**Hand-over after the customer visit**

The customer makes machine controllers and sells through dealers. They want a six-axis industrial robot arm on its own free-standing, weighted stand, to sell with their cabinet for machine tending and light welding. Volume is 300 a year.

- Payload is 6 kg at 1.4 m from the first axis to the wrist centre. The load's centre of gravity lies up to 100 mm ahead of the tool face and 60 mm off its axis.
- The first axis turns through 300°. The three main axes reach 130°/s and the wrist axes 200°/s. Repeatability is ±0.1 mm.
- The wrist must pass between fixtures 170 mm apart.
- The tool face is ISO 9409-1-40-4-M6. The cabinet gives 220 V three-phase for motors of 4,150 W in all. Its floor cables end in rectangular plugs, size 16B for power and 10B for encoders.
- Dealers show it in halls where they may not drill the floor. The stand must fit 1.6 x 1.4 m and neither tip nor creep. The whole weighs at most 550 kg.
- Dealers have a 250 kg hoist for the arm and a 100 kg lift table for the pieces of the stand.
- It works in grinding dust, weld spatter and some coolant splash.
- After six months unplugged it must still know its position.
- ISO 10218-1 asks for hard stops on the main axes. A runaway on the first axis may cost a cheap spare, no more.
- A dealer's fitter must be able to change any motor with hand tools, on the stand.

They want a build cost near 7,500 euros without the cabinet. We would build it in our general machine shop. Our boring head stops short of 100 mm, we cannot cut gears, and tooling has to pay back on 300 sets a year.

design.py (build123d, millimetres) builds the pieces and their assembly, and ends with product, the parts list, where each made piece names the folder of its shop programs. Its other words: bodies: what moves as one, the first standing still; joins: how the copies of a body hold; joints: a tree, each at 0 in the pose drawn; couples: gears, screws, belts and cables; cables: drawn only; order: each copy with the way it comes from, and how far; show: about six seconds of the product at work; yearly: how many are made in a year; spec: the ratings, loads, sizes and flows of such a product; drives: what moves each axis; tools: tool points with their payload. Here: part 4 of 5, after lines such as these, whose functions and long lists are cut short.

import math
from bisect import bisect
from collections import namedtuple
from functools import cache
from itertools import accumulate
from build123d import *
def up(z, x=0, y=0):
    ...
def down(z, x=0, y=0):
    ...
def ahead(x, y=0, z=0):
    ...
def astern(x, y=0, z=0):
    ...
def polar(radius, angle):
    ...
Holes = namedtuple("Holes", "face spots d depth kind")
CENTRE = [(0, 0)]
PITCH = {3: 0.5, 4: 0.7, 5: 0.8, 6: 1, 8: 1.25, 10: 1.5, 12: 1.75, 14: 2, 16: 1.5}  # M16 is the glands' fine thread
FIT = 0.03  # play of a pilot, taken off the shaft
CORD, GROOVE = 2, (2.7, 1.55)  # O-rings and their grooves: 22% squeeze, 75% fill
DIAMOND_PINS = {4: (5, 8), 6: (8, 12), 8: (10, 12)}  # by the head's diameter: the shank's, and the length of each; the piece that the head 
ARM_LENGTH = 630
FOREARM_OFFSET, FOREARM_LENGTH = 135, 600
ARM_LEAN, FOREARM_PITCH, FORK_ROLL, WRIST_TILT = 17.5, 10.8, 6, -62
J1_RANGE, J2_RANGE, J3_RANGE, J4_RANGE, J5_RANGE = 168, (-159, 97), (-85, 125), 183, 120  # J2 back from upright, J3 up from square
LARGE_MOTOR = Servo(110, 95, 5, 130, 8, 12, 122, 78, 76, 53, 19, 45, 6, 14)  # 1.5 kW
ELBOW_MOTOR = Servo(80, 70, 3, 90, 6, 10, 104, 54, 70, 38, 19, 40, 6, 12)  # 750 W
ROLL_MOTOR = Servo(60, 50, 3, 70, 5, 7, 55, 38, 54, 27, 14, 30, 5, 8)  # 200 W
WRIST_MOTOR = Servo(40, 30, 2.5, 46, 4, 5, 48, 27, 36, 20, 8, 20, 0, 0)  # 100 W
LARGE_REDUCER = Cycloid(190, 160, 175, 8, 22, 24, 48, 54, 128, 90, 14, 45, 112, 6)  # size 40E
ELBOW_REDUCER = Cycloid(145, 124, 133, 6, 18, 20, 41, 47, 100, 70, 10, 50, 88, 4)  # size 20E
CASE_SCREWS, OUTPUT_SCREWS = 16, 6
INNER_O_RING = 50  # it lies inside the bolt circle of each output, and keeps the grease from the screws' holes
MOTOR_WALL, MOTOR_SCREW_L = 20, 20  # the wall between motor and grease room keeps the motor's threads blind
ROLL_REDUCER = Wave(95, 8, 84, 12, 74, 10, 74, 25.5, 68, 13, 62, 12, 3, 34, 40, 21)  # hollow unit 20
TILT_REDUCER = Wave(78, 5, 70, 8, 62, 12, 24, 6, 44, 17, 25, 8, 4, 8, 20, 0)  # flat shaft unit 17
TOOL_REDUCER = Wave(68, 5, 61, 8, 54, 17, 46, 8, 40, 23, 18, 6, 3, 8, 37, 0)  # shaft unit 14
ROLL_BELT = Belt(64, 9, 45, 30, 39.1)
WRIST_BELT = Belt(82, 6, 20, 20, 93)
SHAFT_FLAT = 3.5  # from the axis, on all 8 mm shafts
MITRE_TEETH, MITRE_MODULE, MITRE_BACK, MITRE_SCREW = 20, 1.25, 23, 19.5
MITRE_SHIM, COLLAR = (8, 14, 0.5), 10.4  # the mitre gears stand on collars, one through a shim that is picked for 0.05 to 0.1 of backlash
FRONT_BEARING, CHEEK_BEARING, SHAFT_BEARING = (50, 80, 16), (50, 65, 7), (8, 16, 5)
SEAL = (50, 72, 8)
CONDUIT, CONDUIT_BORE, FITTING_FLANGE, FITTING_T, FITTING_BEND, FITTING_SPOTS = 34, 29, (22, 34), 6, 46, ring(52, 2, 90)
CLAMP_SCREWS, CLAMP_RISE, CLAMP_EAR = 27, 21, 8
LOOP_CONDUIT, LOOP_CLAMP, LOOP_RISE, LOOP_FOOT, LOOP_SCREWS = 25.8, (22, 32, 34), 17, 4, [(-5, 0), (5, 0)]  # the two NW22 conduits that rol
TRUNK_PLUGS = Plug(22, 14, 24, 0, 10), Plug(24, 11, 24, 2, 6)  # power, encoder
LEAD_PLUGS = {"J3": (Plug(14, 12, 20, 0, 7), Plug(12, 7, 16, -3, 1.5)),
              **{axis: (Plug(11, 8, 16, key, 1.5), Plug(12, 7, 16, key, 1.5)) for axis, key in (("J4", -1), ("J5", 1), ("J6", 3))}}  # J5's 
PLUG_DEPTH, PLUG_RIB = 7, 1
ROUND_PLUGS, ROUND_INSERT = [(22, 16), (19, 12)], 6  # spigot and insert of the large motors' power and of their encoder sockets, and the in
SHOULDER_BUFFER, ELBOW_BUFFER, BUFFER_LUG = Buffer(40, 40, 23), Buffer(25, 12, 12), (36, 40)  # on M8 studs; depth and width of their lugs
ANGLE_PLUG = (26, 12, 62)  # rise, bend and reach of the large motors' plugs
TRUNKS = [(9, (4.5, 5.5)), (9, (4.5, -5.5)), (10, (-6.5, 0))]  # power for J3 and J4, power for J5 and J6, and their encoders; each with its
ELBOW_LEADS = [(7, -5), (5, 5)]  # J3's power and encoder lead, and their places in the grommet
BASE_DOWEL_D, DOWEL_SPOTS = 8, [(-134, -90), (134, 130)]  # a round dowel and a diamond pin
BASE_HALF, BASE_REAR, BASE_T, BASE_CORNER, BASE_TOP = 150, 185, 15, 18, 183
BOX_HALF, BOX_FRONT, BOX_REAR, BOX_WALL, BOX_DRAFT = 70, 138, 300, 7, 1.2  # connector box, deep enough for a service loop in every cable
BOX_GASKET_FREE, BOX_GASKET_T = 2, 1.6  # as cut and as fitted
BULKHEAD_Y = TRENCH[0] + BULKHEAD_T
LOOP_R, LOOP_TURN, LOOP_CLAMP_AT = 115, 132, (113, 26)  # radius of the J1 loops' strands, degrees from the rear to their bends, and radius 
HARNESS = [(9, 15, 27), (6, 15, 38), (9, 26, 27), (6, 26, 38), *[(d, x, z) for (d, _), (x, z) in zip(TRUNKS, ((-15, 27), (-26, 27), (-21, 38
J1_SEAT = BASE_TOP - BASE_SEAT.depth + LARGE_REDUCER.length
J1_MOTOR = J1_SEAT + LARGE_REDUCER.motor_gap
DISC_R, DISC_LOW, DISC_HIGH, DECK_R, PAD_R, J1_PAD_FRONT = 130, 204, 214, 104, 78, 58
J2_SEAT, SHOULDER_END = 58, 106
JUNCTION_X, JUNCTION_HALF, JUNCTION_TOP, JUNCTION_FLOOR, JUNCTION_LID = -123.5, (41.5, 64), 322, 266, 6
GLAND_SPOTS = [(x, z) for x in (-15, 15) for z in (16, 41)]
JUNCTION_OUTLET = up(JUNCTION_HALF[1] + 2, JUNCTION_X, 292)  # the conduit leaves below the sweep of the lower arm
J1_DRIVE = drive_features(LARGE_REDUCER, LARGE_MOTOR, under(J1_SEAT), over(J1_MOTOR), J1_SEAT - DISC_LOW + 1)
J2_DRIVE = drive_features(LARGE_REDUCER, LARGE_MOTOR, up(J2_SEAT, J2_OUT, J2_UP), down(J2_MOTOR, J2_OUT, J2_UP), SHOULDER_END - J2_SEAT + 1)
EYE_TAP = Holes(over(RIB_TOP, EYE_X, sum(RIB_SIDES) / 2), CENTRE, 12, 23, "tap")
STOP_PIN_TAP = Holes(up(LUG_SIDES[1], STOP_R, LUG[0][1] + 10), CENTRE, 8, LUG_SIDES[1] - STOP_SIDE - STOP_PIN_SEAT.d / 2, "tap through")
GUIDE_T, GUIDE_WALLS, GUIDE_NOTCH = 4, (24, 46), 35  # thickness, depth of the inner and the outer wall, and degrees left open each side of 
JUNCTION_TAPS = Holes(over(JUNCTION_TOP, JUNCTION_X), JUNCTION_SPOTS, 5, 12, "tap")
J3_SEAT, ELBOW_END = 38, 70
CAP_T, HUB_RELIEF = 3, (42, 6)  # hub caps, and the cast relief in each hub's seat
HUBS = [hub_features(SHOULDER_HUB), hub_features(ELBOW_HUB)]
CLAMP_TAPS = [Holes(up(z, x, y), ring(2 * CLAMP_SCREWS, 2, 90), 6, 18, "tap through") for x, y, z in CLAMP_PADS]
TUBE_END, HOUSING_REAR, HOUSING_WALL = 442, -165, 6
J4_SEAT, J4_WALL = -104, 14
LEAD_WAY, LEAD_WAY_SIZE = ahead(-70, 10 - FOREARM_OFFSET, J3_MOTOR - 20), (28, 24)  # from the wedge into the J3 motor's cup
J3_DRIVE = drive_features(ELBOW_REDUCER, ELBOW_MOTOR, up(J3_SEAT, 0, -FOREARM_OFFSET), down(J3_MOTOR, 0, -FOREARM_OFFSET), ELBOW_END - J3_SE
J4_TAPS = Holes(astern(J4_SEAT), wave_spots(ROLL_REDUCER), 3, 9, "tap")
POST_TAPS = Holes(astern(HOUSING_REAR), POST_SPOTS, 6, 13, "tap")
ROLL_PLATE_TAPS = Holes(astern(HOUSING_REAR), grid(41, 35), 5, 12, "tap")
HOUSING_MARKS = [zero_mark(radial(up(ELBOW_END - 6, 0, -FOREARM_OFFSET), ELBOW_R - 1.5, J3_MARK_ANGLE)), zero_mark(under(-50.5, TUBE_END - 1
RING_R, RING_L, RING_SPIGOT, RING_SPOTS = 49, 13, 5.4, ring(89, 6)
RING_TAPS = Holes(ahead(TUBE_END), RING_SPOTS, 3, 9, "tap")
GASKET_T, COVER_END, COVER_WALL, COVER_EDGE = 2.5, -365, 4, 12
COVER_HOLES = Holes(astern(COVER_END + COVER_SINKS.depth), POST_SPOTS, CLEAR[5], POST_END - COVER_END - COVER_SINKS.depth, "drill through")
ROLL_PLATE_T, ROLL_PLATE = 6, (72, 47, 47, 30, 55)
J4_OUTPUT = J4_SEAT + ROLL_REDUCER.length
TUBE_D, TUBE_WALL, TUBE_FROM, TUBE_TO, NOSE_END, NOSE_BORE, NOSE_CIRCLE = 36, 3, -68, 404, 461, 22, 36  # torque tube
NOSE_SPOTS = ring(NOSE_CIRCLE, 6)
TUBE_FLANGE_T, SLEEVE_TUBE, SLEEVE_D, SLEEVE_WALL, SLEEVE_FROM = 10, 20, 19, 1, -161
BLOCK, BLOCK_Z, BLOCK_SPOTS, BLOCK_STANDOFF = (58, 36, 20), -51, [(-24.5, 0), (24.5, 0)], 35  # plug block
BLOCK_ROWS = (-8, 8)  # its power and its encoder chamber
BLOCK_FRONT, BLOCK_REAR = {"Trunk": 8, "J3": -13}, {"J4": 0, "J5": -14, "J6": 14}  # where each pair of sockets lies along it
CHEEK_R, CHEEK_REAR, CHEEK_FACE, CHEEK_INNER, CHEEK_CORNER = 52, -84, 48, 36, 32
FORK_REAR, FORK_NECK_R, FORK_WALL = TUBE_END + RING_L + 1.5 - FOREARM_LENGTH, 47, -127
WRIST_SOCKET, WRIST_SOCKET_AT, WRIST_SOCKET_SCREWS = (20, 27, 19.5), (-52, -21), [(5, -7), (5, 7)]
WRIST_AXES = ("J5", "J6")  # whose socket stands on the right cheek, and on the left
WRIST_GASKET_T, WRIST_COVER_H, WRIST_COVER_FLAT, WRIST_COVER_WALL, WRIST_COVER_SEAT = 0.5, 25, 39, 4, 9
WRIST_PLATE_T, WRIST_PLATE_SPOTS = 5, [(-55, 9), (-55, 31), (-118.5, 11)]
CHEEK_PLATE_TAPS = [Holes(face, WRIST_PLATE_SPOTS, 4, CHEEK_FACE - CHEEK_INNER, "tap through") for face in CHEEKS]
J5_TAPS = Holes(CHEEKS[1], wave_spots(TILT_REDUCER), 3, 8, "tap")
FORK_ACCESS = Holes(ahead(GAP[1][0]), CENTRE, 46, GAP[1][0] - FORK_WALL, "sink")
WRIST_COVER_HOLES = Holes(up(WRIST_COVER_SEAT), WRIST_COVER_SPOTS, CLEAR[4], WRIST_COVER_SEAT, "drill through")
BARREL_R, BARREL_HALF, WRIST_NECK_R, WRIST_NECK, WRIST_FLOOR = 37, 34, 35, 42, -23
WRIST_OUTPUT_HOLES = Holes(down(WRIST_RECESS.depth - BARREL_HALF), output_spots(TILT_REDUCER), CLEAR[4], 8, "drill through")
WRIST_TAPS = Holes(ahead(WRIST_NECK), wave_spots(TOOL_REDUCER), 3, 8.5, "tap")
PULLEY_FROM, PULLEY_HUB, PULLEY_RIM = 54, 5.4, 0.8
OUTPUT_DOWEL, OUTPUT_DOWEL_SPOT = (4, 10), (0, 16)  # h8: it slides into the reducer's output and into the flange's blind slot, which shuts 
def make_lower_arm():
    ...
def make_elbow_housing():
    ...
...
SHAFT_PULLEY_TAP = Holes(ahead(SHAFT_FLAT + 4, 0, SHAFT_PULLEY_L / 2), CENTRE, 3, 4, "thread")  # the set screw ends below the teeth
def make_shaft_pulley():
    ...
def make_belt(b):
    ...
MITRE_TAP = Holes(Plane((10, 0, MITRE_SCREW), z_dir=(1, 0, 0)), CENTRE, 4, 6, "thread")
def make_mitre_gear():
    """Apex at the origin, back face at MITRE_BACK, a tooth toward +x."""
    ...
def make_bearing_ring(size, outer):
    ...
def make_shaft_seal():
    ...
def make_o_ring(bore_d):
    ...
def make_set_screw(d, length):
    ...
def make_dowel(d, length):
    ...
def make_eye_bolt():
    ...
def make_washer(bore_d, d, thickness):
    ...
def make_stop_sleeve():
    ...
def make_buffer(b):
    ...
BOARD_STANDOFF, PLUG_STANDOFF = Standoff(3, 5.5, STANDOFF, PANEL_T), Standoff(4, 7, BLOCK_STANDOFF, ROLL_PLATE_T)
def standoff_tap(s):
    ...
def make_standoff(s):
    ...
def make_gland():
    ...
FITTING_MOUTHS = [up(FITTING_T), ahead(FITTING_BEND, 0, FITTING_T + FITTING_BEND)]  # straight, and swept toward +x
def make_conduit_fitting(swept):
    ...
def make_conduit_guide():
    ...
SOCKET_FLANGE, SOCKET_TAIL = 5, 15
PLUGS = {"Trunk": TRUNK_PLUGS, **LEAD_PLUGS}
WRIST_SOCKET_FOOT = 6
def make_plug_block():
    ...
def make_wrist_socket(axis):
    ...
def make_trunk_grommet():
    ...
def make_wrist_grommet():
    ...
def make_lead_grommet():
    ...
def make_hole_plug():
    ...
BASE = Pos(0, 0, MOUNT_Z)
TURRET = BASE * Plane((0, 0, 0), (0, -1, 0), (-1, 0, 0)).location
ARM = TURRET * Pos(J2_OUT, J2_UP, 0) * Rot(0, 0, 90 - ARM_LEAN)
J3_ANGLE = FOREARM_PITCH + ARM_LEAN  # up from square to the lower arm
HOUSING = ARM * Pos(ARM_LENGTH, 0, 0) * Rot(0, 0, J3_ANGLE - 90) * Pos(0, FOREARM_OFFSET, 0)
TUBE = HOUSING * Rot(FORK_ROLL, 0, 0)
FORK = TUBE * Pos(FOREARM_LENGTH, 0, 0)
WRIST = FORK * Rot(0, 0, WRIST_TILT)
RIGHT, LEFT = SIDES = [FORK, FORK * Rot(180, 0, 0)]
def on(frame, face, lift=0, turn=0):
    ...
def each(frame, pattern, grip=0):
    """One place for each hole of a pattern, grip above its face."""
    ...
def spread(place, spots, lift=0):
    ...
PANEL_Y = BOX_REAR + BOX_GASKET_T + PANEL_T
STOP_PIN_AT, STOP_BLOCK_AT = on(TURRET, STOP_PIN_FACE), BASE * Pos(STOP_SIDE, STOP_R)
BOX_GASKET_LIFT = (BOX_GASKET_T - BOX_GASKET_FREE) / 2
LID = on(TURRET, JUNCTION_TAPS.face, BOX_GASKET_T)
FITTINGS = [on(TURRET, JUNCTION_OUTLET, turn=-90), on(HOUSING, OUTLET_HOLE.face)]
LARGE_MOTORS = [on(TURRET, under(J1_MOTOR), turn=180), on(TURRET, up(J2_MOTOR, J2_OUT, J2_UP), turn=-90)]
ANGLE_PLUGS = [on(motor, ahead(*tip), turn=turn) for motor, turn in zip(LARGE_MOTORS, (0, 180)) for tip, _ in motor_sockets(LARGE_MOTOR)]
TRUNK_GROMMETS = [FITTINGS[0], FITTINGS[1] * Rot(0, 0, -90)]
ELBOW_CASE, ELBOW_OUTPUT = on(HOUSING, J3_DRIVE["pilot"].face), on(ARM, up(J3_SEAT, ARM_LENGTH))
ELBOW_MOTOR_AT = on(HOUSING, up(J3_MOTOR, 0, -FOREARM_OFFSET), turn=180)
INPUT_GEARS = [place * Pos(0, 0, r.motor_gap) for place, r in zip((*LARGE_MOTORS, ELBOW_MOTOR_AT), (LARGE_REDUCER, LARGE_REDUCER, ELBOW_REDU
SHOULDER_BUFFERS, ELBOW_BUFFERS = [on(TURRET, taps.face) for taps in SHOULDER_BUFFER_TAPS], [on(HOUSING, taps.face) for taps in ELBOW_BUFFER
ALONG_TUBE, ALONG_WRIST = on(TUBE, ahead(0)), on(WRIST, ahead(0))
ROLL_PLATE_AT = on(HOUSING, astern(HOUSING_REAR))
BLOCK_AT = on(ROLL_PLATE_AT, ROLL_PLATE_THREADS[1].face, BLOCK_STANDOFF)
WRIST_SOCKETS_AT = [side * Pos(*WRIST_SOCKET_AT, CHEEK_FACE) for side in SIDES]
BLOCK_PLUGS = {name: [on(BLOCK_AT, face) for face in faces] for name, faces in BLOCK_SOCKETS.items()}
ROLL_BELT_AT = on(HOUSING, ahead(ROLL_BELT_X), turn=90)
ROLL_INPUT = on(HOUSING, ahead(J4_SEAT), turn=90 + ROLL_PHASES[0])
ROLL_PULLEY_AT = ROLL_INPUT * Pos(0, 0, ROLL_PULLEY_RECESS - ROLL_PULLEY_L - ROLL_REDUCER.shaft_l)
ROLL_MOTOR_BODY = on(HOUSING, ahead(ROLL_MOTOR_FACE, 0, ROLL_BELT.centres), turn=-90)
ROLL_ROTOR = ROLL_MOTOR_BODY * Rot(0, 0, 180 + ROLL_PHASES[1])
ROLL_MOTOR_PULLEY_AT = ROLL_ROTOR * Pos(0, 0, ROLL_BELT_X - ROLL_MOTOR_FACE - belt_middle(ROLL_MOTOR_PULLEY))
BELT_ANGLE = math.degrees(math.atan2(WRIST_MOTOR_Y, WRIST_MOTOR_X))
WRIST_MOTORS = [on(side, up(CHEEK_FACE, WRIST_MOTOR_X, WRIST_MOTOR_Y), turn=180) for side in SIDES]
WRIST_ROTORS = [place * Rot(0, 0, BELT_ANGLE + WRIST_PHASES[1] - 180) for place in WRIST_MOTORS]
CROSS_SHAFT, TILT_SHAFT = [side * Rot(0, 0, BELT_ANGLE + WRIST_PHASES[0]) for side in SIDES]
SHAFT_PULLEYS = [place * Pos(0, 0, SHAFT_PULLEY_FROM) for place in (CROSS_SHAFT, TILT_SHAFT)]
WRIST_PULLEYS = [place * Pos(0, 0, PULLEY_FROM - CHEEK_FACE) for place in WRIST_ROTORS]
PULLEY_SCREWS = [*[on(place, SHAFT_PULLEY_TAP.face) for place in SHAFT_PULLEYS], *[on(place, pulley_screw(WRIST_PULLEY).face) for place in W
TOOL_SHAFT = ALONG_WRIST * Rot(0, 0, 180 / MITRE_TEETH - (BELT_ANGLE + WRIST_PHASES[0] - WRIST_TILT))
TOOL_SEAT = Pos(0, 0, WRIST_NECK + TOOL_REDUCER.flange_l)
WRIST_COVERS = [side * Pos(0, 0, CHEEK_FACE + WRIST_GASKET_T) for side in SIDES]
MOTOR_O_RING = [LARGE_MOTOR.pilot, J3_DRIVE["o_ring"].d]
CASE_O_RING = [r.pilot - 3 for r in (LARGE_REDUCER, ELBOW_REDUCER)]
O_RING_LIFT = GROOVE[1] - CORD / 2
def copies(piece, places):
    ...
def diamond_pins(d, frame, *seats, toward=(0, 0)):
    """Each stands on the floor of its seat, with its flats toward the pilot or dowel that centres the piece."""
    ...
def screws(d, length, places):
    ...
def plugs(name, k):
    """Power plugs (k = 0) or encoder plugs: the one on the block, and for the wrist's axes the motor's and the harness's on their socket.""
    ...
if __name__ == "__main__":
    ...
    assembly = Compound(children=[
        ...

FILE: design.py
        *copies(make_angle_plug(ROUND_PLUGS[0]), ANGLE_PLUGS[::2]),  # Large motor power plug
        *copies(make_angle_plug(ROUND_PLUGS[1]), ANGLE_PLUGS[1::2]),  # Large motor encoder plug
        *copies(make_o_ring(MOTOR_O_RING[0]), [p * Pos(0, 0, O_RING_LIFT) for p in LARGE_MOTORS]),  # Large motor O-ring
        *screws(8, MOTOR_SCREW_L, [p for drive in (J1_DRIVE, J2_DRIVE) for p in each(TURRET, drive["motor"], LARGE_MOTOR.flange)]),  # Large motor screw
        *screws(8, 12, each(TURRET, J1_DRIVE["grease"]) + each(TURRET, J2_DRIVE["grease"]) + each(HOUSING, J3_DRIVE["grease"])),  # Grease plug
        on(TURRET, EYE_TAP.face, turn=112) * make_eye_bolt(),  # Eye bolt-1
        STOP_PIN_AT * make_stop_pin(),  # Stop pin-1
        STOP_PIN_AT * make_stop_sleeve(),  # Stop sleeve-1
        on(TURRET, STOP_PIN_TAP.face, 25 - STOP_PIN_TAP.depth - FIT / 2) * make_set_screw(8, 25),  # Stop pin screw-1
        *copies(make_buffer(SHOULDER_BUFFER), SHOULDER_BUFFERS),  # Shoulder buffer
        on(TURRET, JUNCTION_TAPS.face, BOX_GASKET_LIFT) * make_junction_gasket(),  # Junction gasket-1
        LID * make_junction_lid(),  # Junction lid-1
        *screws(5, 16, each(TURRET, JUNCTION_TAPS, JUNCTION_LID + BOX_GASKET_T)),  # Junction lid screw
        *copies(make_gland(), each(LID, GLAND_TAPS)),  # Cable gland
        *copies(make_trunk_grommet(), TRUNK_GROMMETS),  # Trunk grommet
        FITTINGS[0] * make_conduit_fitting(False),  # Conduit flange-1
        FITTINGS[1] * make_conduit_fitting(True),  # Conduit elbow-1
        *screws(5, 16, [p for fitting in FITTINGS for p in spread(fitting, FITTING_SPOTS, FITTING_T)]),  # Conduit fitting screw
        ARM * make_lower_arm(),  # Lower arm-1
        on(ARM, HUBS[0]["taps"].face, BOX_GASKET_LIFT) * make_shoulder_gasket(),  # Shoulder gasket-1
        on(ARM, HUBS[1]["taps"].face, BOX_GASKET_LIFT) * make_elbow_gasket(),  # Elbow gasket-1
        on(ARM, HUBS[0]["taps"].face, BOX_GASKET_T) * make_shoulder_cap(),  # Shoulder cap-1
        on(ARM, HUBS[1]["taps"].face, BOX_GASKET_T) * make_elbow_cap(),  # Elbow cap-1
        *screws(5, 12, [p for hub in HUBS for p in each(ARM, hub["taps"], CAP_T + BOX_GASKET_T)]),  # Hub cap screw
        *copies(make_conduit_guide(), [on(ARM, taps.face) for taps in CLAMP_TAPS]),  # Conduit guide
        *screws(6, 20, [p for taps in CLAMP_TAPS for p in each(ARM, taps, CLAMP_EAR)]),  # Conduit guide screw
        HOUSING * make_elbow_housing(),  # Elbow housing-1
        *copies(make_buffer(ELBOW_BUFFER), ELBOW_BUFFERS),  # Elbow buffer
        on(HOUSING, HOUSING_MARKS[0].face, -HOUSING_MARKS[0].depth) * make_dowel(3, 6),  # Zero pin-1
        on(HOUSING, LEAD_WAY) * make_lead_grommet(),  # Lead grommet-1
        *diamond_pins(ELBOW_REDUCER.dowel, HOUSING, J3_DRIVE["pin"]),  # Elbow case diamond pin
        ELBOW_CASE * make_cycloid_case(ELBOW_REDUCER),  # Elbow reducer case-1
        ELBOW_OUTPUT * make_cycloid_output(ELBOW_REDUCER, ELBOW_MOTOR),  # Elbow reducer output-1
        INPUT_GEARS[2] * make_input_gear(ELBOW_REDUCER, ELBOW_MOTOR),  # Elbow input gear-1
        on(ARM, HUBS[1]["o_ring"].face, -O_RING_LIFT) * make_o_ring(ELBOW_REDUCER.o_ring),  # Elbow output O-ring-1
        ELBOW_CASE * Pos(0, 0, O_RING_Z) * make_o_ring(CASE_O_RING[1]),  # Elbow reducer O-ring-1
        *screws(6, 30, each(HOUSING, J3_DRIVE["case"], ELBOW_REDUCER.flange_l)),  # Elbow case screw
        *screws(10, 30, each(ARM, HUBS[1]["holes"])),  # Elbow output screw
        ELBOW_MOTOR_AT * make_motor(ELBOW_MOTOR),  # Elbow motor-1
        ELBOW_MOTOR_AT * make_brake(ELBOW_MOTOR),  # Elbow motor brake-1
        ELBOW_MOTOR_AT * make_encoder(ELBOW_MOTOR),  # Elbow motor encoder-1
        ELBOW_MOTOR_AT * make_rotor(ELBOW_MOTOR),  # Elbow motor rotor-1
        ELBOW_MOTOR_AT * Pos(0, 0, O_RING_LIFT) * make_o_ring(MOTOR_O_RING[1]),  # Elbow motor O-ring-1
        *screws(6, MOTOR_SCREW_L, each(HOUSING, J3_DRIVE["motor"], ELBOW_MOTOR.flange)),  # Elbow motor screw
        on(HOUSING, ahead(J4_SEAT)) * make_wave_case(ROLL_REDUCER),  # Roll reducer case-1
        on(TUBE, ahead(J4_SEAT)) * make_wave_output(ROLL_REDUCER),  # Roll reducer output-1
        ROLL_INPUT * make_wave_input(ROLL_REDUCER),  # Roll reducer input-1
        *screws(3, 16, each(HOUSING, J4_TAPS, ROLL_REDUCER.flange_l)),  # Roll case screw
        ALONG_TUBE * make_tube_flange(),  # Tube flange-1

        ALONG_TUBE * make_torque_tube(),  # Torque tube-1
        ALONG_TUBE * make_tube_nose(),  # Tube nose-1
        ALONG_TUBE * make_cable_sleeve(),  # Cable sleeve-1
        *screws(3, 16, spread(ALONG_TUBE, TUBE_FLANGE_HOLES.spots, J4_OUTPUT + TUBE_FLANGE_T)),  # Tube flange screw
        on(HOUSING, ahead(BEARING_X)) * make_bearing_ring(FRONT_BEARING, True),  # Front bearing outer ring-1
        on(TUBE, ahead(BEARING_X)) * make_bearing_ring(FRONT_BEARING, False),  # Front bearing inner ring-1
        on(HOUSING, ahead(TUBE_END)) * make_roll_ring(),  # Roll ring-1
        on(HOUSING, ahead(TUBE_END + RING_L - SEAL[2])) * make_shaft_seal(),  # Roll seal-1
        *screws(3, 16, each(HOUSING, RING_TAPS, RING_HOLES.depth)),  # Roll ring screw
        ROLL_PULLEY_AT * make_roll_pulley(),  # Roll pulley-1
        *screws(3, 16, each(ROLL_PULLEY_AT, ROLL_PULLEY_HOLES)),  # Roll pulley screw
        ROLL_BELT_AT * make_belt(ROLL_BELT),  # Roll belt-1
        ROLL_PLATE_AT * make_roll_motor_plate(),  # Roll motor plate-1
        *screws(5, 16, each(HOUSING, ROLL_PLATE_TAPS, ROLL_PLATE_T)),  # Roll plate screw
        ROLL_MOTOR_BODY * make_motor(ROLL_MOTOR),  # Roll motor-1
        ROLL_MOTOR_BODY * make_brake(ROLL_MOTOR),  # Roll motor brake-1
        ROLL_MOTOR_BODY * make_encoder(ROLL_MOTOR),  # Roll motor encoder-1
        ROLL_ROTOR * make_rotor(ROLL_MOTOR),  # Roll motor rotor-1
        *screws(5, 12, each(ROLL_PLATE_AT, ROLL_PLATE_THREADS[0], ROLL_MOTOR.flange)),  # Roll motor screw
        ROLL_MOTOR_PULLEY_AT * make_pulley(ROLL_MOTOR_PULLEY),  # Roll motor pulley-1
        on(ROLL_MOTOR_PULLEY_AT, pulley_screw(ROLL_MOTOR_PULLEY).face) * make_set_screw(4, 5),  # Roll pulley set screw-1
        *copies(make_standoff(PLUG_STANDOFF), each(ROLL_PLATE_AT, ROLL_PLATE_THREADS[1])),  # Block standoff
        BLOCK_AT * make_plug_block(),  # Plug block-1
        *screws(4, 25, spread(BLOCK_AT, BLOCK_SPOTS, BLOCK[2])),  # Plug block screw
        *plugs("Trunk", 0),  # Trunk power plug
        *plugs("Trunk", 1),  # Trunk encoder plug
        *plugs("J3", 0),  # J3 power plug
        *plugs("J3", 1),  # J3 encoder plug
        *plugs("J4", 0),  # J4 power plug
        *plugs("J4", 1),  # J4 encoder plug
        *plugs("J5", 0),  # J5 power plug
        *plugs("J5", 1),  # J5 encoder plug
        *plugs("J6", 0),  # J6 power plug
        *plugs("J6", 1),  # J6 encoder plug
        *copies(make_cover_post(), each(HOUSING, POST_TAPS, ROLL_PLATE_T)),  # Cover post
        on(HOUSING, astern(HOUSING_REAR), (GASKET_T - REAR_GASKET_FREE) / 2) * make_rear_gasket(),  # Rear gasket-1
        HOUSING * make_rear_cover(),  # Rear cover-1
        *screws(5, 16, each(HOUSING, COVER_HOLES)),  # Rear cover screw
        *copies(make_dowel(5, 12), each(ALONG_TUBE, NOSE_DOWEL, -6.5)),  # Fork dowel
        *copies(make_wrist_grommet(), [ROLL_PLATE_AT, on(FORK, ahead(NOSE_END - FOREARM_LENGTH))]),  # Wrist grommet
        FORK * make_fork(),  # Fork-1
        *screws(5, 20, spread(on(FORK, ahead(FORK_WALL)), NOSE_SPOTS)),  # Fork screw
        on(FORK, FORK_ACCESS.face) * make_hole_plug(),  # Hole plug-1
        WRIST * make_wrist_body(),  # Wrist body-1
        on(LEFT, down(CHEEK_FACE)) * make_wave_case(TILT_REDUCER),  # Tilt reducer case-1
        on(WRIST, up(-CHEEK_FACE)) * make_wave_output(TILT_REDUCER),  # Tilt reducer output-1
        on(TILT_SHAFT, down(CHEEK_FACE)) * make_wave_input(TILT_REDUCER),  # Tilt reducer input-1
        *screws(3, 12, each(FORK, J5_TAPS, TILT_REDUCER.flange_l)),  # Tilt case screw
        *screws(4, 16, spread(WRIST, WRIST_OUTPUT_HOLES.spots, WRIST_FLOOR)),  # Tilt output screw
        FORK * Pos(0, 0, CHEEK_BEARING_Z) * make_bearing_ring(CHEEK_BEARING, True),  # Cheek bearing outer ring-1
        WRIST * Pos(0, 0, CHEEK_BEARING_Z) * make_bearing_ring(CHEEK_BEARING, False),  # Cheek bearing inner ring-1
        WRIST * make_trunnion(),  # Trunnion-1
        *screws(3, 25, each(WRIST, TRUNNION_HOLES)),  # Trunnion screw
        *copies(make_bearing_ring(SHAFT_BEARING, True), [WRIST * Pos(0, 0, z) for z in SHAFT_BEARINGS_Z]),  # Shaft bearing outer ring
        *copies(make_bearing_ring(SHAFT_BEARING, False), [WRIST * Pos(0, 0, z) for z in SHAFT_BEARINGS_Z]),  # Shaft bearing inner ring
        CROSS_SHAFT * make_cross_shaft(),  # Cross shaft-1
        CROSS_SHAFT * make_pulley_spacer(),  # Pulley spacer-1
        *copies(make_mitre_gear(), [CROSS_SHAFT, TOOL_SHAFT]),  # Mitre gear
        TOOL_SHAFT * Pos(0, 0, MITRE_BACK) * make_washer(MITRE_SHIM[0] + 0.1, *MITRE_SHIM[1:]),  # Mitre shim-1
        *copies(make_set_screw(4, 6), [on(p, MITRE_TAP.face, SHAFT_FLAT - 4) for p in (CROSS_SHAFT, TOOL_SHAFT)]),  # Mitre set screw
        ALONG_WRIST * TOOL_SEAT * make_wave_case(TOOL_REDUCER),  # Tool reducer case-1
        ALONG_WRIST * TOOL_SEAT * make_wave_output(TOOL_REDUCER),  # Tool reducer output-1
        TOOL_SHAFT * TOOL_SEAT * make_wave_input(TOOL_REDUCER),  # Tool reducer input-1
        *screws(3, 12, each(WRIST, WRIST_TAPS, TOOL_REDUCER.flange_l)),  # Tool case screw
        ALONG_WRIST * make_tool_flange(),  # Tool flange-1
        on(ALONG_WRIST, TOOL_SLOT.face, -OUTPUT_DOWEL[1] / 2) * make_dowel(*OUTPUT_DOWEL),  # Output dowel-1
        *screws(3, 12, each(ALONG_WRIST, TOOL_HOLES)),  # Tool flange screw
        *copies(make_wrist_motor_plate(), [side * Pos(0, 0, CHEEK_FACE) for side in SIDES]),  # Wrist motor plate
        *screws(4, 12, [p for taps in CHEEK_PLATE_TAPS for p in each(FORK, taps, WRIST_PLATE_T)]),  # Wrist plate screw
        *copies(make_motor(WRIST_MOTOR), WRIST_MOTORS),  # Wrist motor
        *copies(make_brake(WRIST_MOTOR), WRIST_MOTORS),  # Wrist motor brake
        *copies(make_encoder(WRIST_MOTOR), WRIST_MOTORS),  # Wrist motor encoder
        *copies(make_rotor(WRIST_MOTOR), WRIST_ROTORS),  # Wrist motor rotor
        *screws(4, 10, [on(motor, down(-WRIST_MOTOR.flange, u, v)) for motor in WRIST_MOTORS for u, v in WRIST_PLATE_THREADS.spots]),  # Wrist motor screw
        *copies(make_pulley(WRIST_PULLEY), WRIST_PULLEYS),  # Wrist pulley
        *copies(make_shaft_pulley(), SHAFT_PULLEYS),  # Wrist shaft pulley
        *copies(make_set_screw(3, 4), PULLEY_SCREWS),  # Wrist pulley set screw
        WRIST_SOCKETS_AT[0] * make_wrist_socket(WRIST_AXES[0]),  # J5 wrist socket-1
        WRIST_SOCKETS_AT[1] * make_wrist_socket(WRIST_AXES[1]),  # J6 wrist socket-1
        *screws(3, 12, [p for place in WRIST_SOCKETS_AT for p in spread(place, WRIST_SOCKET_SCREWS, WRIST_SOCKET_FOOT)]),  # Wrist socket screw
        *copies(make_belt(WRIST_BELT), [on(side, up(PULLEY_FROM + belt_middle(WRIST_PULLEY)), turn=BELT_ANGLE) for side in SIDES]),  # Wrist belt
        *copies(make_wrist_gasket(), [side * Pos(0, 0, CHEEK_FACE + (WRIST_GASKET_T - WRIST_GASKET_FREE) / 2) for side in SIDES]),  # Wrist gasket
        *copies(make_wrist_cover(), WRIST_COVERS),  # Wrist cover
        *screws(4, 16, [p for cover in WRIST_COVERS for p in each(cover, WRIST_COVER_HOLES)]),  # Wrist cover screw
    ])

# ---------------------------------------------------------------- the product
ORANGE, GREY, BLACK = "#f4511e paint", "#55554f paint", "black paint"


def made(material, finish, **more):
    return dict(material=material, finish=finish, **more)


def threads(*patterns, male=False):
    return [dict(male=male, d=h.d, pitch=PITCH[h.d], to=tuple(h.face.from_local_coords((u, v, -h.depth))), **{"from": tuple(h.face.from_local_coords((u, v, 0)))})
            for h in patterns for u, v in h.spots]


def unit(name, material, finish, grams, *taps):
    return dict(bought=name, material=material, finish=finish, grams=grams, **({"threads": threads(*taps)} if taps else {}))


def stud(d, length):
    return threads(Holes(up(0), CENTRE, d, length, ""), male=True)


def standoff(s, grams):
    return {**unit(f"male-female hexagon standoff M{s.d} x {s.length} + {s.stud}, brass", "brass", "brass", grams), "threads": threads(standoff_tap(s)) + stud(s.d, s.stud)}


def stop_buffer(b, grams):
    return {**unit(f"stop buffer {b.d} x {b.height}, polyurethane on a steel plate with stud M8 x {b.stud}", "TPU", "black rubber", grams), "threads": stud(8, b.stud)}


def servo(piece, m, name, grams):
    """A servo motor's frame with its stator, its brake, its encoder and its rotor."""
    return {piece: unit(name, "steel", BLACK, round(0.52 * grams)), f"{piece} brake": unit(name, "steel", BLACK, round(0.22 * grams)),
            f"{piece} encoder": unit(name, "aluminium", BLACK, round(0.05 * grams)), f"{piece} rotor": unit(name, "steel", "bright steel", round(0.21 * grams), *shaft_taps(m))}


def reducer(piece, name, r, grams, input_name, *input_taps, finish="grey steel"):
    return {f"{piece} reducer case": unit(name, "alloy steel", finish, grams[0]),
            f"{piece} reducer output": unit(name, "alloy steel", "bright steel", grams[1], output_taps(r)),
            f"{piece} {input_name}": unit(name, "alloy steel", "bright steel", grams[2], *input_taps)}


def bearing(piece, name, grams):
    return {f"{piece} {part} ring": unit(name, "bearing steel", "bright steel", share * grams) for part, share in (("outer", 0.6), ("inner", 0.4))}


MADE = {
    "Foot pad": made("rubber NBR", "black rubber"), "Foot": made("mild steel S235", GREY), "Link plate": made("mild steel S235", GREY), "Stand plate": made("mild steel S235", GREY),
    "Base": made("ductile iron", ORANGE), "Right drum shell": made("steel DC01", BLACK), "Left drum shell": made("steel DC01", BLACK), "Drum lid": made("steel DC01", BLACK),
    "Stop block": made("mild steel S235", "blackened steel"), "Connector plate": made("mild steel S235", "zinc steel"), "Battery board": made("FR4", "green plastic"),
    "Connector gasket": made("rubber NBR", "black rubber"), "Battery hatch": made("mild steel S235", "zinc steel"), "Hatch gasket": made("rubber NBR", "black rubber"),
    "Harness bulkhead": made("rubber NBR", "black rubber"),
    "Turret": made("ductile iron", ORANGE), "Stop pin": made("alloy steel 42CrMo4", "zinc steel"), "Junction lid": made("mild steel S235", ORANGE),
    "Lower arm": made("ductile iron", ORANGE), "Shoulder cap": made("mild steel S235", ORANGE), "Elbow cap": made("mild steel S235", ORANGE),
    "Junction gasket": made("rubber NBR", "black rubber"), "Shoulder gasket": made("rubber NBR", "black rubber"), "Elbow gasket": made("rubber NBR", "black rubber"),
    "Elbow housing": made("aluminium A356", ORANGE, threads=threads(POST_TAPS)), "Rear cover": made("aluminium A356", ORANGE), "Rear gasket": made("rubber NBR", "black rubber"),
    "Cover post": made("free-cutting steel 11SMnPb30", "zinc steel", threads=threads(POST_TAP) + threads(Holes(up(-POST_RELIEF[1]), CENTRE, 6, POST_STUD - POST_RELIEF[1], ""), male=True)),
    "Roll motor plate": made("aluminium 6061-T6", "aluminium"), "Roll pulley": made("aluminium 6061-T6", "aluminium"),
    "Tube flange": made("structural steel S355", "blackened steel"), "Torque tube": made("structural steel S355", "blackened steel"), "Tube nose": made("structural steel S355", "blackened steel"),
    "Cable sleeve": made("stainless steel 304", "stainless steel"), "Roll ring": made("aluminium 6061-T6", BLACK),
    "Fork": made("aluminium A356", ORANGE), "Wrist cover": made("aluminium A356", ORANGE), "Wrist gasket": made("rubber NBR", "#d9481c rubber"),
    "Wrist motor plate": made("mild steel S235", "zinc steel"), "Wrist body": made("aluminium A356", ORANGE),
    "Trunnion": made("steel C45", "bright steel"), "Cross shaft": made("alloy steel 42CrMo4", "bright steel"), "Pulley spacer": made("free-cutting steel 11SMnPb30", "bright steel"),
    "Tool flange": made("alloy steel 42CrMo4", "bright steel"),
    "Loop guide": made("acetal (POM)", "black plastic"), "Loop shelf": made("acetal (POM)", "black plastic"),
}
CAP_SCREWS = {
    "Link screw": "12x50", "Plate screw": "12x40", "Base screw": "12x30", "Connector plate screw": "5x16", "Socket screw": "4x10", "Hatch screw": "4x10", "Board screw": "3x6",
    "Earth screw": "5x10", "Large case screw": "8x40", "Large output screw": "14x40", "Large motor screw": "8x20", "Input gear screw": "6x55", "Junction lid screw": "5x16",
    "Conduit fitting screw": "5x16", "Hub cap screw": "5x12", "Conduit guide screw": "6x20", "Elbow case screw": "6x30", "Elbow output screw": "10x30", "Elbow motor screw": "6x20",
    "Roll case screw": "3x16", "Tube flange screw": "3x16", "Roll ring screw": "3x16", "Roll pulley screw": "3x16", "Roll motor screw": "5x12", "Plug block screw": "4x25",
    "Rear cover screw": "5x16", "Fork screw": "5x20", "Tilt case screw": "3x12", "Tilt output screw": "4x16", "Trunnion screw": "3x25", "Tool case screw": "3x12",
    "Tool flange screw": "3x12", "Wrist plate screw": "4x12", "Wrist motor screw": "4x10", "Wrist cover screw": "4x16", "Roll plate screw": "5x16", "Wrist socket screw": "3x12",
}
SCREW_FINISH = {"Link screw": GREY, "Plate screw": GREY, "Base screw": ORANGE, "Wrist cover screw": ORANGE, "Tool case screw": "zinc steel", "Earth screw": "zinc steel"}
BRAKE_AND_ENCODER = "220 V, 3000 rpm rated and 5000 at most, with shaft seal, 24 V brake and 17-bit absolute encoder"
BOUGHT = {
    **{name: dict(bought=f"ISO4762 M{size}", finish=SCREW_FINISH.get(name, "blackened steel")) for name, size in CAP_SCREWS.items()},
    "Drum screw": dict(bought="ISO7380 M5x12", finish="blackened steel"), "Base dowel": dict(bought="ISO2338 8x24"), "Fork dowel": dict(bought="ISO2338 5x12"),
    "Grease plug": {**unit("sealing screw M8 x 12, hexagon socket head with captive NBR O-ring", "steel", "zinc steel", 11), "threads": stud(8, 12)},
    "Roll pulley set screw": dict(bought="ISO4026 M4x5"), "Mitre set screw": dict(bought="ISO4026 M4x6"), "Wrist pulley set screw": dict(bought="ISO4026 M3x4"),
    **{f"Loop {piece} screw": dict(bought=f"ISO10642 M4x{length}", finish="blackened steel") for piece, length in (("clamp", 12), ("guide", 12), ("shelf", 16))},
    "Stop block screw": dict(bought="ISO4026 M8x16"), "Stop pin screw": dict(bought="ISO4026 M8x25"), "Drain screw": dict(bought="ISO4026 M8x10"), "Output dowel": dict(bought="ISO2338 4x10"), "Zero pin": dict(bought="ISO2338 3x6"),
    **{f"{piece} diamond pin": unit(f"small-head diamond locating pin, head {d} g6, shank {DIAMOND_PINS[d][0]} m6 x {DIAMOND_PINS[d][1]}, hardened and ground", "hardened steel", "bright steel", grams)
       for piece, d, grams in (("Base", BASE_DOWEL_D, 10.4), ("Large case", LARGE_REDUCER.dowel, 6.4), ("Elbow case", ELBOW_REDUCER.dowel, 1.7))},
    "Mitre shim": unit("shim ring DIN988 8 x 14 x 0.5", "spring steel", "bright steel", 0.4), "Earth washer": unit("serrated lock washer DIN6798 A 5.3", "spring steel", "zinc steel", 0.3),
    "Stop sleeve": unit("polyurethane bush 20 x 30 x 22, 90 Shore A", "TPU", "#e6e2d8 rubber", 10), "Shoulder buffer": stop_buffer(SHOULDER_BUFFER, 85), "Elbow buffer": stop_buffer(ELBOW_BUFFER, 19),
    "Large output O-ring": dict(bought=f"ORING {LARGE_REDUCER.o_ring}x{CORD}"), "Elbow output O-ring": dict(bought=f"ORING {ELBOW_REDUCER.o_ring}x{CORD}"),
    "Inner output O-ring": dict(bought=f"ORING {INNER_O_RING}x{CORD}"),
    **{f"{piece} O-ring": dict(bought=f"ORING {size}x{CORD}") for piece, size in zip(("Large motor", "Elbow motor", "Large reducer", "Elbow reducer"), MOTOR_O_RING + CASE_O_RING)},
    **servo("Large motor", LARGE_MOTOR, f"AC servo motor, 110 frame, 1.5 kW 4.8 N m, {BRAKE_AND_ENCODER}", 7400),
    **servo("Elbow motor", ELBOW_MOTOR, f"AC servo motor, 80 frame, 750 W 2.4 N m, {BRAKE_AND_ENCODER}", 3600),
    **servo("Roll motor", ROLL_MOTOR, f"AC servo motor, 60 frame, 200 W 0.64 N m, {BRAKE_AND_ENCODER}", 1300),
    **servo("Wrist motor", WRIST_MOTOR, f"AC servo motor, 40 frame, 100 W 0.32 N m, {BRAKE_AND_ENCODER}", 650),
    **reducer("Large", "cycloidal reducer 40E, 121 to 1, 412 N m, with main bearings, lip seal, two reamed dowel holes and input gear", LARGE_REDUCER, (4100, 5160, 240), "input gear"),
    **reducer("Elbow", "cycloidal reducer 20E, 121 to 1, 167 N m, with main bearings, lip seal, two reamed dowel holes and input gear", ELBOW_REDUCER, (1950, 2620, 230), "input gear"),
    **reducer("Roll", "strain wave reducer, hollow unit 20, 50 to 1, 25 N m, bore 21, with crossed roller bearing", ROLL_REDUCER, (1000, 170, 170), "reducer input", ROLL_INPUT_TAPS),
    **reducer("Tilt", "strain wave reducer, flat shaft unit 17, 80 to 1, 22 N m, with crossed roller bearing and two input bearings", TILT_REDUCER, (320, 160, 30), "reducer input"),
    **reducer("Tool", "strain wave reducer, shaft unit 14, 50 to 1, 7 N m, with crossed roller bearing and a reamed dowel hole", TOOL_REDUCER, (320, 170, 30), "reducer input", finish="bright steel"),
    **bearing("Front bearing", "ball bearing 6010-2RS, 50 x 80 x 16", 260), **bearing("Cheek bearing", "thin section bearing 50 x 65 x 7, radial, 6.1 kN, C3, sealed", 52),
    **bearing("Shaft bearing", "ball bearing 688-2RS, 8 x 16 x 5, C3", 4),
    "Roll seal": unit("rotary shaft seal 50 x 72 x 8, type A, nbr", "rubber NBR", "black rubber", 22),
    "Roll belt": {**unit("timing belt round-tooth 3 mm, 9 wide, endless, 192 long, 64 teeth", "rubber", "black rubber", 4), "flexible": True},
    "Wrist belt": {**unit("timing belt round-tooth 3 mm, 6 wide, endless, 246 long, 82 teeth", "rubber", "black rubber", 3), "flexible": True},
    "Roll motor pulley": unit("timing pulley HTD 3M, 30 teeth, 9 mm belt, bore 14, keyway", "aluminium", "aluminium", 22, pulley_screw(ROLL_MOTOR_PULLEY)),
    "Wrist pulley": unit("timing pulley HTD 3M, 20 teeth, 6 mm belt, bore 8", "aluminium", "aluminium", 7, pulley_screw(WRIST_PULLEY)),
    "Wrist shaft pulley": unit("timing pulley HTD 3M without flanges, 20 teeth, 6 mm belt, bore 8", "aluminium", "aluminium", 4, SHAFT_PULLEY_TAP),
    "Mitre gear": unit("mitre gear, module 1.25, 20 teeth, bore 8, hardened", "hardened steel", "blackened steel", 30, MITRE_TAP),
    # The eye bolt lifts the folded arm without its stand; a strap round the J2 motor's drum and one under the junction box keep it level.
    "Eye bolt": {**unit("eye bolt DIN580 M12, 340 kg, steel C15E, zinc-plated", "forged steel C15E", "zinc steel", 163), "threads": stud(12, 20.5)},
    "Standoff": standoff(BOARD_STANDOFF, 4), "Block standoff": standoff(PLUG_STANDOFF, 12),
    "Cable gland": dict(bought="GLAND M16", finish="black plastic"),
    "Large motor power plug": unit("keyed right-angle round power plug for a servo motor, size 22, 6 poles, push-lock, IP67, 500 V 20 A", "PA66", "black plastic", 45),
    "Large motor encoder plug": unit("keyed right-angle round signal plug for a servo motor, size 19, 7 poles, screened, push-lock, IP67, 60 V 3 A", "PA66", "black plastic", 35),
    "Trunk grommet": unit("split cable grommet for a 29 hole, for two 9 cables and one 10, with strain relief", "rubber NBR", "black rubber", 5),
    "Wrist grommet": unit("split cable grommet for a 22 hole, for four 4.5 cables, with strain relief", "rubber NBR", "black rubber", 2),
    "Lead grommet": unit("split cable grommet 28 x 24, for one 7 and one 5 cable, with strain relief", "rubber NBR", "black rubber", 7),
    "Conduit flange": unit("straight flange fitting for corrugated conduit NW29, with gasket", "PA6", "black plastic", 35),
    "Conduit elbow": unit("flange elbow for corrugated conduit NW29, with gasket", "PA6", "black plastic", 70),
    "Conduit guide": unit("sliding saddle guide for corrugated conduit NW29", "PA6", "black plastic", 20),
    "Loop clamp": unit("end clamp with snap lid and cable strain relief for corrugated conduit NW22", "PA6", "black plastic", 12),
    "Power socket": unit("heavy-duty bulkhead connector 16B with two levers and flange gasket, IP65, 40 pins and earth, 500 V 16 A, motors and brakes", "aluminium", "grey paint", 240),
    "Encoder socket": unit("heavy-duty bulkhead connector 10B with two levers and flange gasket, IP65, 42 pins, 250 V 10 A, encoders", "aluminium", "grey paint", 190),
    "Plug block": unit("junction block with ten sockets, each with its own coding rib, in two screened chambers, 24 poles for power and 28 for encoders and screens, 400 V 13 A", "PBT", "grey plastic", 60),
    **{f"{axis} wrist socket": unit(f"junction block with a power and a screened encoder pair of sockets, coding {code}, 250 V 8 A", "PBT", "grey plastic", 10) for axis, code in zip(WRIST_AXES, "CD")},
    "Trunk power plug": unit("coded latching power plug for crimp contacts, 24 poles, 400 V 13 A", "PBT", "black plastic", 8),
    "Trunk encoder plug": unit("coded latching signal plug for crimp contacts, 28 poles, 60 V 3 A", "PBT", "black plastic", 7),
    "J3 power plug": unit("coded latching power plug for crimp contacts, 6 poles, 400 V 13 A", "PBT", "black plastic", 4),
    **{f"{axis} power plug": unit(f"latching power plug for crimp contacts, coding {code}, 6 poles, 250 V 8 A", "PBT", "black plastic", 2) for axis, code in zip(LEAD_PLUGS, "ABCD") if axis != "J3"},
    **{f"{axis} encoder plug": unit(f"latching signal plug for crimp contacts, coding {code}, 7 poles, 60 V 3 A", "PBT", "black plastic", 2) for axis, code in zip(LEAD_PLUGS, "ABCD")},
    "Earth tag": unit("ring terminal M5, 2.5 mm2", "copper", "tin", 1),
    "Hole plug": unit("hole plug for a 46 hole", "TPE", "black rubber", 4),
}


def some(piece, first, last=None):
    """Names of copies: the first so many, or those from first to last."""
    return [f"{piece}-{k}" for k in (range(first, last + 1) if last else range(1, first + 1))]


def ones(*pieces, k=1):
    return [f"{piece}-{k}" for piece in pieces]


def spot(frame, point=(0, 0, 0)):
    return tuple(round(v, 3) for v in (frame * Pos(*point)).position)


def heading(frame, way=(0, 0, 1)):
    return tuple(round(v, 6) for v in ((frame * Pos(*way)).position - frame.position).normalized())


def stator(piece, k=1):
    return ones(piece, f"{piece} brake", f"{piece} encoder", k=k)


def plug_pair(name, k=1):
    return ones(f"{name} power plug", f"{name} encoder plug", k=k)


def hinge(name, parent, child, frame, *limits):
    return dict(name=name, type="hinge", on=parent, moves=child, at=spot(frame), axis=heading(frame), **({"range": limits} if limits else {}))


BODIES = {
    "base": ["Base-1"],
    "turret": [*ones("Turret", "Eye bolt", "Stop pin", "Stop sleeve", "Stop pin screw", "Junction gasket", "Junction lid", "Conduit flange"), *some("Large reducer case", 2), *some("Large reducer O-ring", 2),
               *some("Large case screw", 2 * CASE_SCREWS), *stator("Large motor"), *stator("Large motor", 2), *some("Large motor O-ring", 2), *some("Large motor screw", 8),
               *some("Grease plug", 4), *some("Junction lid screw", 4), *some("Cable gland", 4), *some("Conduit fitting screw", 2), *plug_pair("Large motor"), *plug_pair("Large motor", 2), "Trunk grommet-1",
               *some("Shoulder buffer", 2), *some("Large case diamond pin", 2), *some("Loop clamp", 3, 4), *some("Loop clamp screw", 5, 8), "Loop guide-1", *some("Loop guide screw", 5)],
    "lower arm": [*ones("Lower arm", "Shoulder gasket", "Elbow gasket", "Shoulder cap", "Elbow cap", "Elbow reducer output"), "Large reducer output-2", *some("Large output screw", 7, 12), *some("Elbow output screw", 6),
                  *some("Hub cap screw", 8), *some("Conduit guide", 2), *some("Conduit guide screw", 4), "Large output O-ring-2", "Elbow output O-ring-1", *some("Inner output O-ring", 2, 3), *some("Drain screw", 2, 7)],
    "upper arm": [*ones("Elbow housing", "Elbow reducer case", "Elbow reducer O-ring", "Elbow motor O-ring", "Roll reducer case", "Front bearing outer ring", "Roll ring", "Roll seal", "Roll belt",
                        "Roll motor plate", "Plug block", "Rear gasket", "Rear cover", "Lead grommet", "Wrist grommet"), "Trunk grommet-2", *stator("Elbow motor"), *stator("Roll motor"), *some("Elbow case screw", CASE_SCREWS),
                  *some("Elbow motor screw", 4), *some("Grease plug", 5, 6), "Conduit elbow-1", *some("Conduit fitting screw", 3, 4), *some("Roll case screw", ROLL_REDUCER.count),
                  *some("Roll ring screw", 6), *some("Roll motor screw", 4), *some("Plug block screw", 2), *some("Cover post", 4), *some("Rear cover screw", 4),
                  *some("Elbow buffer", 2), *ones("Elbow case diamond pin", "Zero pin"), *some("Roll plate screw", 4), *some("Block standoff", 2), *[plug for name in PLUGS for plug in plug_pair(name)]],
    "fork": [*ones("Fork", "Roll reducer output", "Tube flange", "Torque tube", "Tube nose", "Cable sleeve", "Front bearing inner ring", "Hole plug", "Tilt reducer case", "Cheek bearing outer ring", "Fork dowel"), "Wrist grommet-2",
             *some("Tube flange screw", ROLL_REDUCER.out_count), *some("Fork screw", 6), *some("Tilt case screw", TILT_REDUCER.count), *some("Wrist motor plate", 2), *some("Wrist plate screw", 6),
             *stator("Wrist motor"), *stator("Wrist motor", 2), *some("Wrist motor screw", 4), *some("Wrist belt", 2), *some("Wrist gasket", 2), *some("Wrist cover", 2), *some("Wrist cover screw", 12),
             *some("Wrist socket screw", 4), *[name for axis in WRIST_AXES for name in (f"{axis} wrist socket-1", *plug_pair(axis, 2), *plug_pair(axis, 3))]],
    "wrist": [*ones("Wrist body", "Tilt reducer output", "Cheek bearing inner ring", "Trunnion", "Tool reducer case"), *some("Tilt output screw", TILT_REDUCER.out_count), *some("Trunnion screw", 4),
              *some("Shaft bearing outer ring", 2), *some("Tool case screw", TOOL_REDUCER.count), "Drain screw-8"],
    "flange": [*ones("Tool flange", "Tool reducer output", "Output dowel"), *some("Tool flange screw", 6)],
    "J1 rotor": ones("Large motor rotor", "Large input gear", "Input gear screw"),
    "J2 rotor": ones("Large motor rotor", "Large input gear", "Input gear screw", k=2),
    "J3 rotor": [*ones("Elbow motor rotor", "Elbow input gear"), "Input gear screw-3"],
    "J4 input": [*ones("Roll reducer input", "Roll pulley"), *some("Roll pulley screw", 6)],
    "J4 rotor": ones("Roll motor rotor", "Roll motor pulley", "Roll pulley set screw"),
    "J5 input": ["Tilt reducer input-1", *ones("Wrist shaft pulley", "Wrist pulley set screw", k=2)],
    "J5 rotor": [*ones("Wrist motor rotor", "Wrist pulley", k=2), "Wrist pulley set screw-4"],
    "J6 input": [*ones("Tool reducer input", "Mitre shim"), *ones("Mitre gear", "Mitre set screw", k=2)],
    "J6 cross shaft": [*ones("Cross shaft", "Pulley spacer", "Mitre gear", "Mitre set screw", "Wrist shaft pulley", "Wrist pulley set screw"), *some("Shaft bearing inner ring", 2)],
    "J6 rotor": [*ones("Wrist motor rotor", "Wrist pulley"), "Wrist pulley set screw-3"],
}
J3_FRAME = ARM * Pos(ARM_LENGTH, 0, 0)
JOINTS = [
    # J1, J2 and J3 have a buffered stop just beyond each end of their range; J4, J5 and J6 have the controller's limits alone.
    hinge("J1", "base", "turret", BASE * Pos(0, 0, J1_SEAT), -J1_RANGE, J1_RANGE),
    hinge("J2", "turret", "lower arm", ARM * Pos(0, 0, J2_SEAT), *[end + ARM_LEAN for end in J2_RANGE]),
    hinge("J3", "lower arm", "upper arm", J3_FRAME * Pos(0, 0, J3_SEAT), *[end - J3_ANGLE for end in J3_RANGE]),
    hinge("J4", "upper arm", "fork", ALONG_TUBE, -J4_RANGE - FORK_ROLL, J4_RANGE - FORK_ROLL),
    hinge("J5", "fork", "wrist", FORK, -J5_RANGE - WRIST_TILT, J5_RANGE - WRIST_TILT),
    hinge("J6", "wrist", "flange", ALONG_WRIST * TOOL_SEAT, -360, 360),
    *[hinge(body, parent, body, frame) for body, parent, frame in (
        ("J1 rotor", "turret", BASE * Pos(0, 0, J1_MOTOR)), ("J2 rotor", "turret", LARGE_MOTORS[1]), ("J3 rotor", "upper arm", ELBOW_MOTOR_AT),
        ("J4 input", "upper arm", ROLL_INPUT), ("J4 rotor", "upper arm", ROLL_ROTOR), ("J5 input", "fork", FORK * Pos(0, 0, -CHEEK_FACE)), ("J5 rotor", "fork", WRIST_ROTORS[1] * Rot(180, 0, 0)),
        ("J6 input", "wrist", TOOL_SHAFT * TOOL_SEAT), ("J6 cross shaft", "wrist", CROSS_SHAFT * Pos(0, 0, BARREL_HALF)), ("J6 rotor", "fork", WRIST_ROTORS[0]))],
]

COUPLES = [
    *[dict(follows=follower, drive=joint, ratio=ratio, between=pair, unit=True) for follower, joint, ratio, pair in (
        ("J1 rotor", "J1", -121, ones("Large input gear", "Large reducer output")), ("J2 rotor", "J2", 121, ones("Large input gear", "Large reducer output", k=2)),
        ("J3 rotor", "J3", -121, ones("Elbow input gear", "Elbow reducer output")), ("J4 input", "J4", -50, ones("Roll reducer input", "Roll reducer output")),
        ("J5 input", "J5", -80, ones("Tilt reducer input", "Tilt reducer output")), ("J6 input", "J6", -50, ones("Tool reducer input", "Tool reducer output")))],
    dict(follows="J4 rotor", drive="J4 input", between=ones("Roll motor pulley", "Roll pulley"), belt="Roll belt-1"),
    dict(follows="J5 rotor", drive="J5 input", between=ones("Wrist pulley", "Wrist shaft pulley", k=2), belt="Wrist belt-2"),
    dict(follows="J6 cross shaft", drive="J6 input", ratio=-1, between=some("Mitre gear", 2)),
    dict(follows="J6 rotor", drive="J6 cross shaft", between=ones("Wrist pulley", "Wrist shaft pulley"), belt="Wrist belt-1"),
]
DRIVES = [dict(joint=joint, by=ones(motor, f"{motor} rotor", k=k), rated=rated, peak=peak, speed=speed, brake=True, **({"with": "J5"} if joint == "J6" else {}))
          for joint, motor, k, rated, peak, speed in (("J1", "Large motor", 1, 412, 1030, 149), ("J2", "Large motor", 2, 412, 1030, 149), ("J3", "Elbow motor", 1, 167, 412, 149),
                                                      ("J4", "Roll motor", 1, 25, 56, 360), ("J5", "Wrist motor", 2, 18, 43, 225), ("J6", "Wrist motor", 1, 7, 23, 360))]
JOINS = [
    ["Drum lid-1", "Right drum shell-1", "weld"], ["Drum lid-2", "Left drum shell-1", "weld"],
    *[[pad, foot, "glue"] for pad, foot in zip(some("Foot pad", 4), some("Foot", 4))],
    ["Tube flange-1", "Torque tube-1", "weld"], ["Tube nose-1", "Torque tube-1", "weld"], ["Hole plug-1", "Fork-1", "snap"],
    ["Cable sleeve-1", "Tube flange-1", "glue"], ["Wrist grommet-1", "Roll motor plate-1", "press"], ["Wrist grommet-2", "Fork-1", "press"], ["Harness bulkhead-1", "Base-1", "press"],
    ["Trunk grommet-1", "Turret-1", "press"], ["Trunk grommet-2", "Elbow housing-1", "press"], ["Lead grommet-1", "Elbow housing-1", "press"],
    # The plugs push on and latch inside their collars, and come off by hand
    *[[plug, socket, "press"] for plug, socket in zip(plug_pair("Large motor") + plug_pair("Large motor", 2), stator("Large motor")[1:] + stator("Large motor", 2)[1:])],
    *[[plug, "Plug block-1", "press"] for name in PLUGS for plug in plug_pair(name)],
    *[[plug, f"{axis} wrist socket-1", "press"] for axis in WRIST_AXES for plug in plug_pair(axis, 2) + plug_pair(axis, 3)],
    *[[pin, f"{seat}-1", "press"] for seat, names in (("Stand plate", ones("Base dowel", "Base diamond pin")), ("Turret", some("Large case diamond pin", 2)),
                                                      ("Elbow housing", ones("Elbow case diamond pin"))) for pin in names],
    *[[*ones(*pair), "press"] for pair in (("Fork dowel", "Tube nose"), ("Front bearing inner ring", "Tube nose"), ("Roll seal", "Roll ring"),
                                           ("Cheek bearing inner ring", "Trunnion"), ("Stop sleeve", "Stop pin"), ("Zero pin", "Elbow housing"))],
    # The small bearings and the dowels have transition fits, and shoulders or blind holes keep them in place
    *[[ring_, "Trunnion-1", "press"] for ring_ in some("Shaft bearing outer ring", 2)],
    *[[ring_, "Cross shaft-1", "press"] for ring_ in some("Shaft bearing inner ring", 2)],
]

# ---------------------------------------------------------------- harness: each station is a point and the way the cable runs there
POWER, ENCODER, SHEATH, EARTH = "#f4511e rubber", "#2f9e44 rubber", "black rubber", "#9acd32 rubber"
XP, XM, YP, YM, ZP, ZM = (1, 0, 0), (-1, 0, 0), (0, 1, 0), (0, -1, 0), (0, 0, 1), (0, 0, -1)
TAIL_Y = PANEL_Y - SOCKET_TAIL
SERVICE_LOOP, LOOP_BOW = (239, 32), 5  # middle and radius of the loops in the connector box, and how far the J1 loops' bends bow outward
# For each cable of HARNESS: where its service loop begins and ends across the box and the height at which it leaves its socket, its place in its conduit, and in the turret's slot
SERVICE_TURNS = [(6, 27, 28), (8, 46, 102), (16, 37, 28), (18, 53, 102), (-6, -27, 28), (-16, -37, 28), (-10, -48, 102)]
IN_CONDUIT = [(-4.6, -2.3), (-3.3, 5.4), (4.6, -2.3), (3.3, 5.4), (-4.6, -4), (4.6, -4), (0, 4.5)]
IN_SLOT = [(8, 110.5), (0, 109.5), (11.5, 120), (4, 118), (-7.5, 109), (-13.5, 120), (-4, 119.5)]


def run(body, frame, *stations):
    return [[body, spot(frame, point), heading(frame, way)] for point, way in stations]


def cable(d, finish, *runs):
    return dict(d=d, finish=finish, through=[station for part in runs for station in part])


def into(body, motor_frame, motor, k):
    point, way = motor_sockets(motor)[k]
    return run(body, motor_frame, (point, [-v for v in way]))


def at_plug(body, place, size, way):
    return run(body, place, ((0, 0, size.length - PLUG_DEPTH), way))


def at_block(axis, k):
    return at_plug("upper arm", BLOCK_PLUGS[axis][k], PLUGS[axis][k], ZP)


def rolling_loop(side, out=0, inside=0):
    """From the base's clamp round the pedestal, and back in a bend that rolls as J1 turns to the turret's clamp; out and inside lie off the conduit's middle.

    The bend presses the lower strand on the base and the upper one into the guide. It is 159 high: a radius of three diameters of the conduit, and 7.5 or more of each cable,
    and 68 mm at its ends, which also follow the drum's curve. It travels 84 degrees each way, which leaves 33 mm of either strand at the ends of J1's range and 23 mm beyond a bent stop."""
    def strand(radius, z, angle, way, step=0):
        c, s = polar(1, angle)
        return (side * ((radius + out) * s + way * step * c), (radius + out) * c - way * step * s, z + way * inside), (way * side * c, -way * s, 0)
    low, high = BASE_T + LOOP_CONDUIT / 2, DISC_LOW - GUIDE_T - LOOP_CONDUIT / 2
    bend, (radius, start) = (high - low) / 2, LOOP_CLAMP_AT
    apex = strand(LOOP_R + LOOP_BOW, low + bend - inside, LOOP_TURN + math.degrees((bend - inside) / LOOP_R), 1)[0]
    ends, angles = (-LOOP_CLAMP[0] / 2, LOOP_CLAMP[0] / 2), (LOOP_TURN - 60, LOOP_TURN - 30, LOOP_TURN)
    return (run("base", BASE, *[strand(radius, BASE_T + LOOP_RISE, start, 1, step) for step in ends], *[strand(LOOP_R, low, angle, 1) for angle in angles])
            + run("turret", BASE, (apex, ZP), *[strand(LOOP_R, high, angle, -1) for angle in angles[::-1]], *[strand(radius, DISC_LOW - LOOP_RISE, start, -1, step) for step in ends]))


def service_loop(k):
    """From a socket once round in the box's chamber, and through the bulkhead. The loop pays out 200 mm when the connector plate is drawn off."""
    (_, x, z), (y, r), (first, last, top) = HARNESS[k], SERVICE_LOOP, SERVICE_TURNS[k]
    lean = (last - first) / (2 * math.pi * r)
    quarters = [((first + (last - first) * n / 4, y + v * r, top + w * r), (lean, *way)) for n, (v, w, way) in enumerate(((-1, 1, (0, 1)), (0, 2, (1, 0)), (1, 1, (0, -1))), 1)]
    drop = [((last, y + r, z + r), ZM)] if top > z + r else []
    return run("base", BASE, *[((first, at, top), YM) for at in (TAIL_Y, y)], *quarters, *drop, ((last, y, z), YM), *[((x, at, z), YM) for at in (BULKHEAD_Y, BOX_FRONT - 2)])


def across_j1(k):
    """From a socket through a loop's conduit, and up the turret's slot."""
    return service_loop(k) + rolling_loop(math.copysign(1, HARNESS[k][1]), *IN_CONDUIT[k]) + run("turret", BASE, ((*IN_SLOT[k], DISC_LOW + 18), ZP))


def through_gland(k, gland):
    u, v = GLAND_SPOTS[gland]
    x, y, slot = v, -JUNCTION_X - u, IN_SLOT[k]
    lean = (0.5 * (x - slot[0]), 0.5 * (y - slot[1]), 40)
    return run("turret", BASE, ((slot[0] + 0.3 * (x - slot[0]), min(y, slot[1]), JUNCTION_FLOOR), lean), ((x, y, JUNCTION_TOP), ZP), ((x, y, JUNCTION_TOP + JUNCTION_LID + 25), ZP))


def into_plug(k):
    return run("turret", ANGLE_PLUGS[k], ((ANGLE_PLUG[2], 0, ANGLE_PLUG[0]), XM))


def into_conduit(k):
    """Trunk k, from the slot round to the conduit's flange."""
    (d, at), (x, y) = TRUNKS[k], IN_SLOT[4 + k]
    return run("turret", BASE, ((x - 5, y - 1, JUNCTION_OUTLET.origin.Y - at[0] - 3.6 * d), (-0.1, 0, 1))) + run("turret", FITTINGS[0], *[((*at, z), ZP) for z in (-8, FITTING_T + 3)])


def conduit_end(body, k, way):
    return run(body, on(FITTINGS[k], FITTING_MOUTHS[k]), *[((0, 0, z), (0, 0, way)) for z in (3.5, 18)[::way]])


def elbow_trunk(k, window, *stations):
    """From the conduit's elbow over or under the torque tube, and through the window to the plug block."""
    (d, (u, v)), kind = TRUNKS[k], k // 2
    tail = ((0.85 * v, 0, TRUNK_PLUGS[kind].length - PLUG_DEPTH), ZM)
    return cable(d, (POWER, ENCODER)[kind], run("upper arm", FITTINGS[1], ((FITTING_BEND + 3, -u, FITTING_T + FITTING_BEND - v), XM), ((v, -u, FITTING_T), ZM), ((v, -u, -9), ZM)),
                 run("upper arm", HOUSING, *stations, *[((x, *window), XM) for x in (J4_SEAT + J4_WALL, J4_SEAT - 10)]), run("upper arm", BLOCK_PLUGS["Trunk"][kind], tail))


def elbow_lead(k, z, *stations):
    """From the plug block down the wedge and through the grommet to the J3 motor."""
    d, u = ELBOW_LEADS[k]
    return cable(d, (POWER, ENCODER)[k], at_block("J3", k),
                 run("upper arm", HOUSING, *[((x, BLOCK_FRONT["J3"] - 2, z), XP) for x in (J4_SEAT - 10, J4_SEAT + J4_WALL)], *stations),
                 run("upper arm", on(HOUSING, LEAD_WAY), ((u, 0, -5), ZP), ((u, 0, 2), ZP), ((1.4 * u - 2, -23, 23), YM)), into("upper arm", ELBOW_MOTOR_AT, ELBOW_MOTOR, k))


def roll_lead(k):
    """From the plug block round a bend to the back of the J4 motor's plug."""
    (x, y, z), row = motor_sockets(ROLL_MOTOR)[k][0], BLOCK_ROWS[k] - BLOCK_Z + ROLL_BELT.centres
    back = z - FLAT_PLUGS[k]
    return (at_block("J4", k)
            + run("upper arm", ROLL_MOTOR_BODY, ((row, 0, back), ZM), (((row + x) / 2, y / 2, back - (row - x) / 2), XM), ((x, y, back), ZP)))
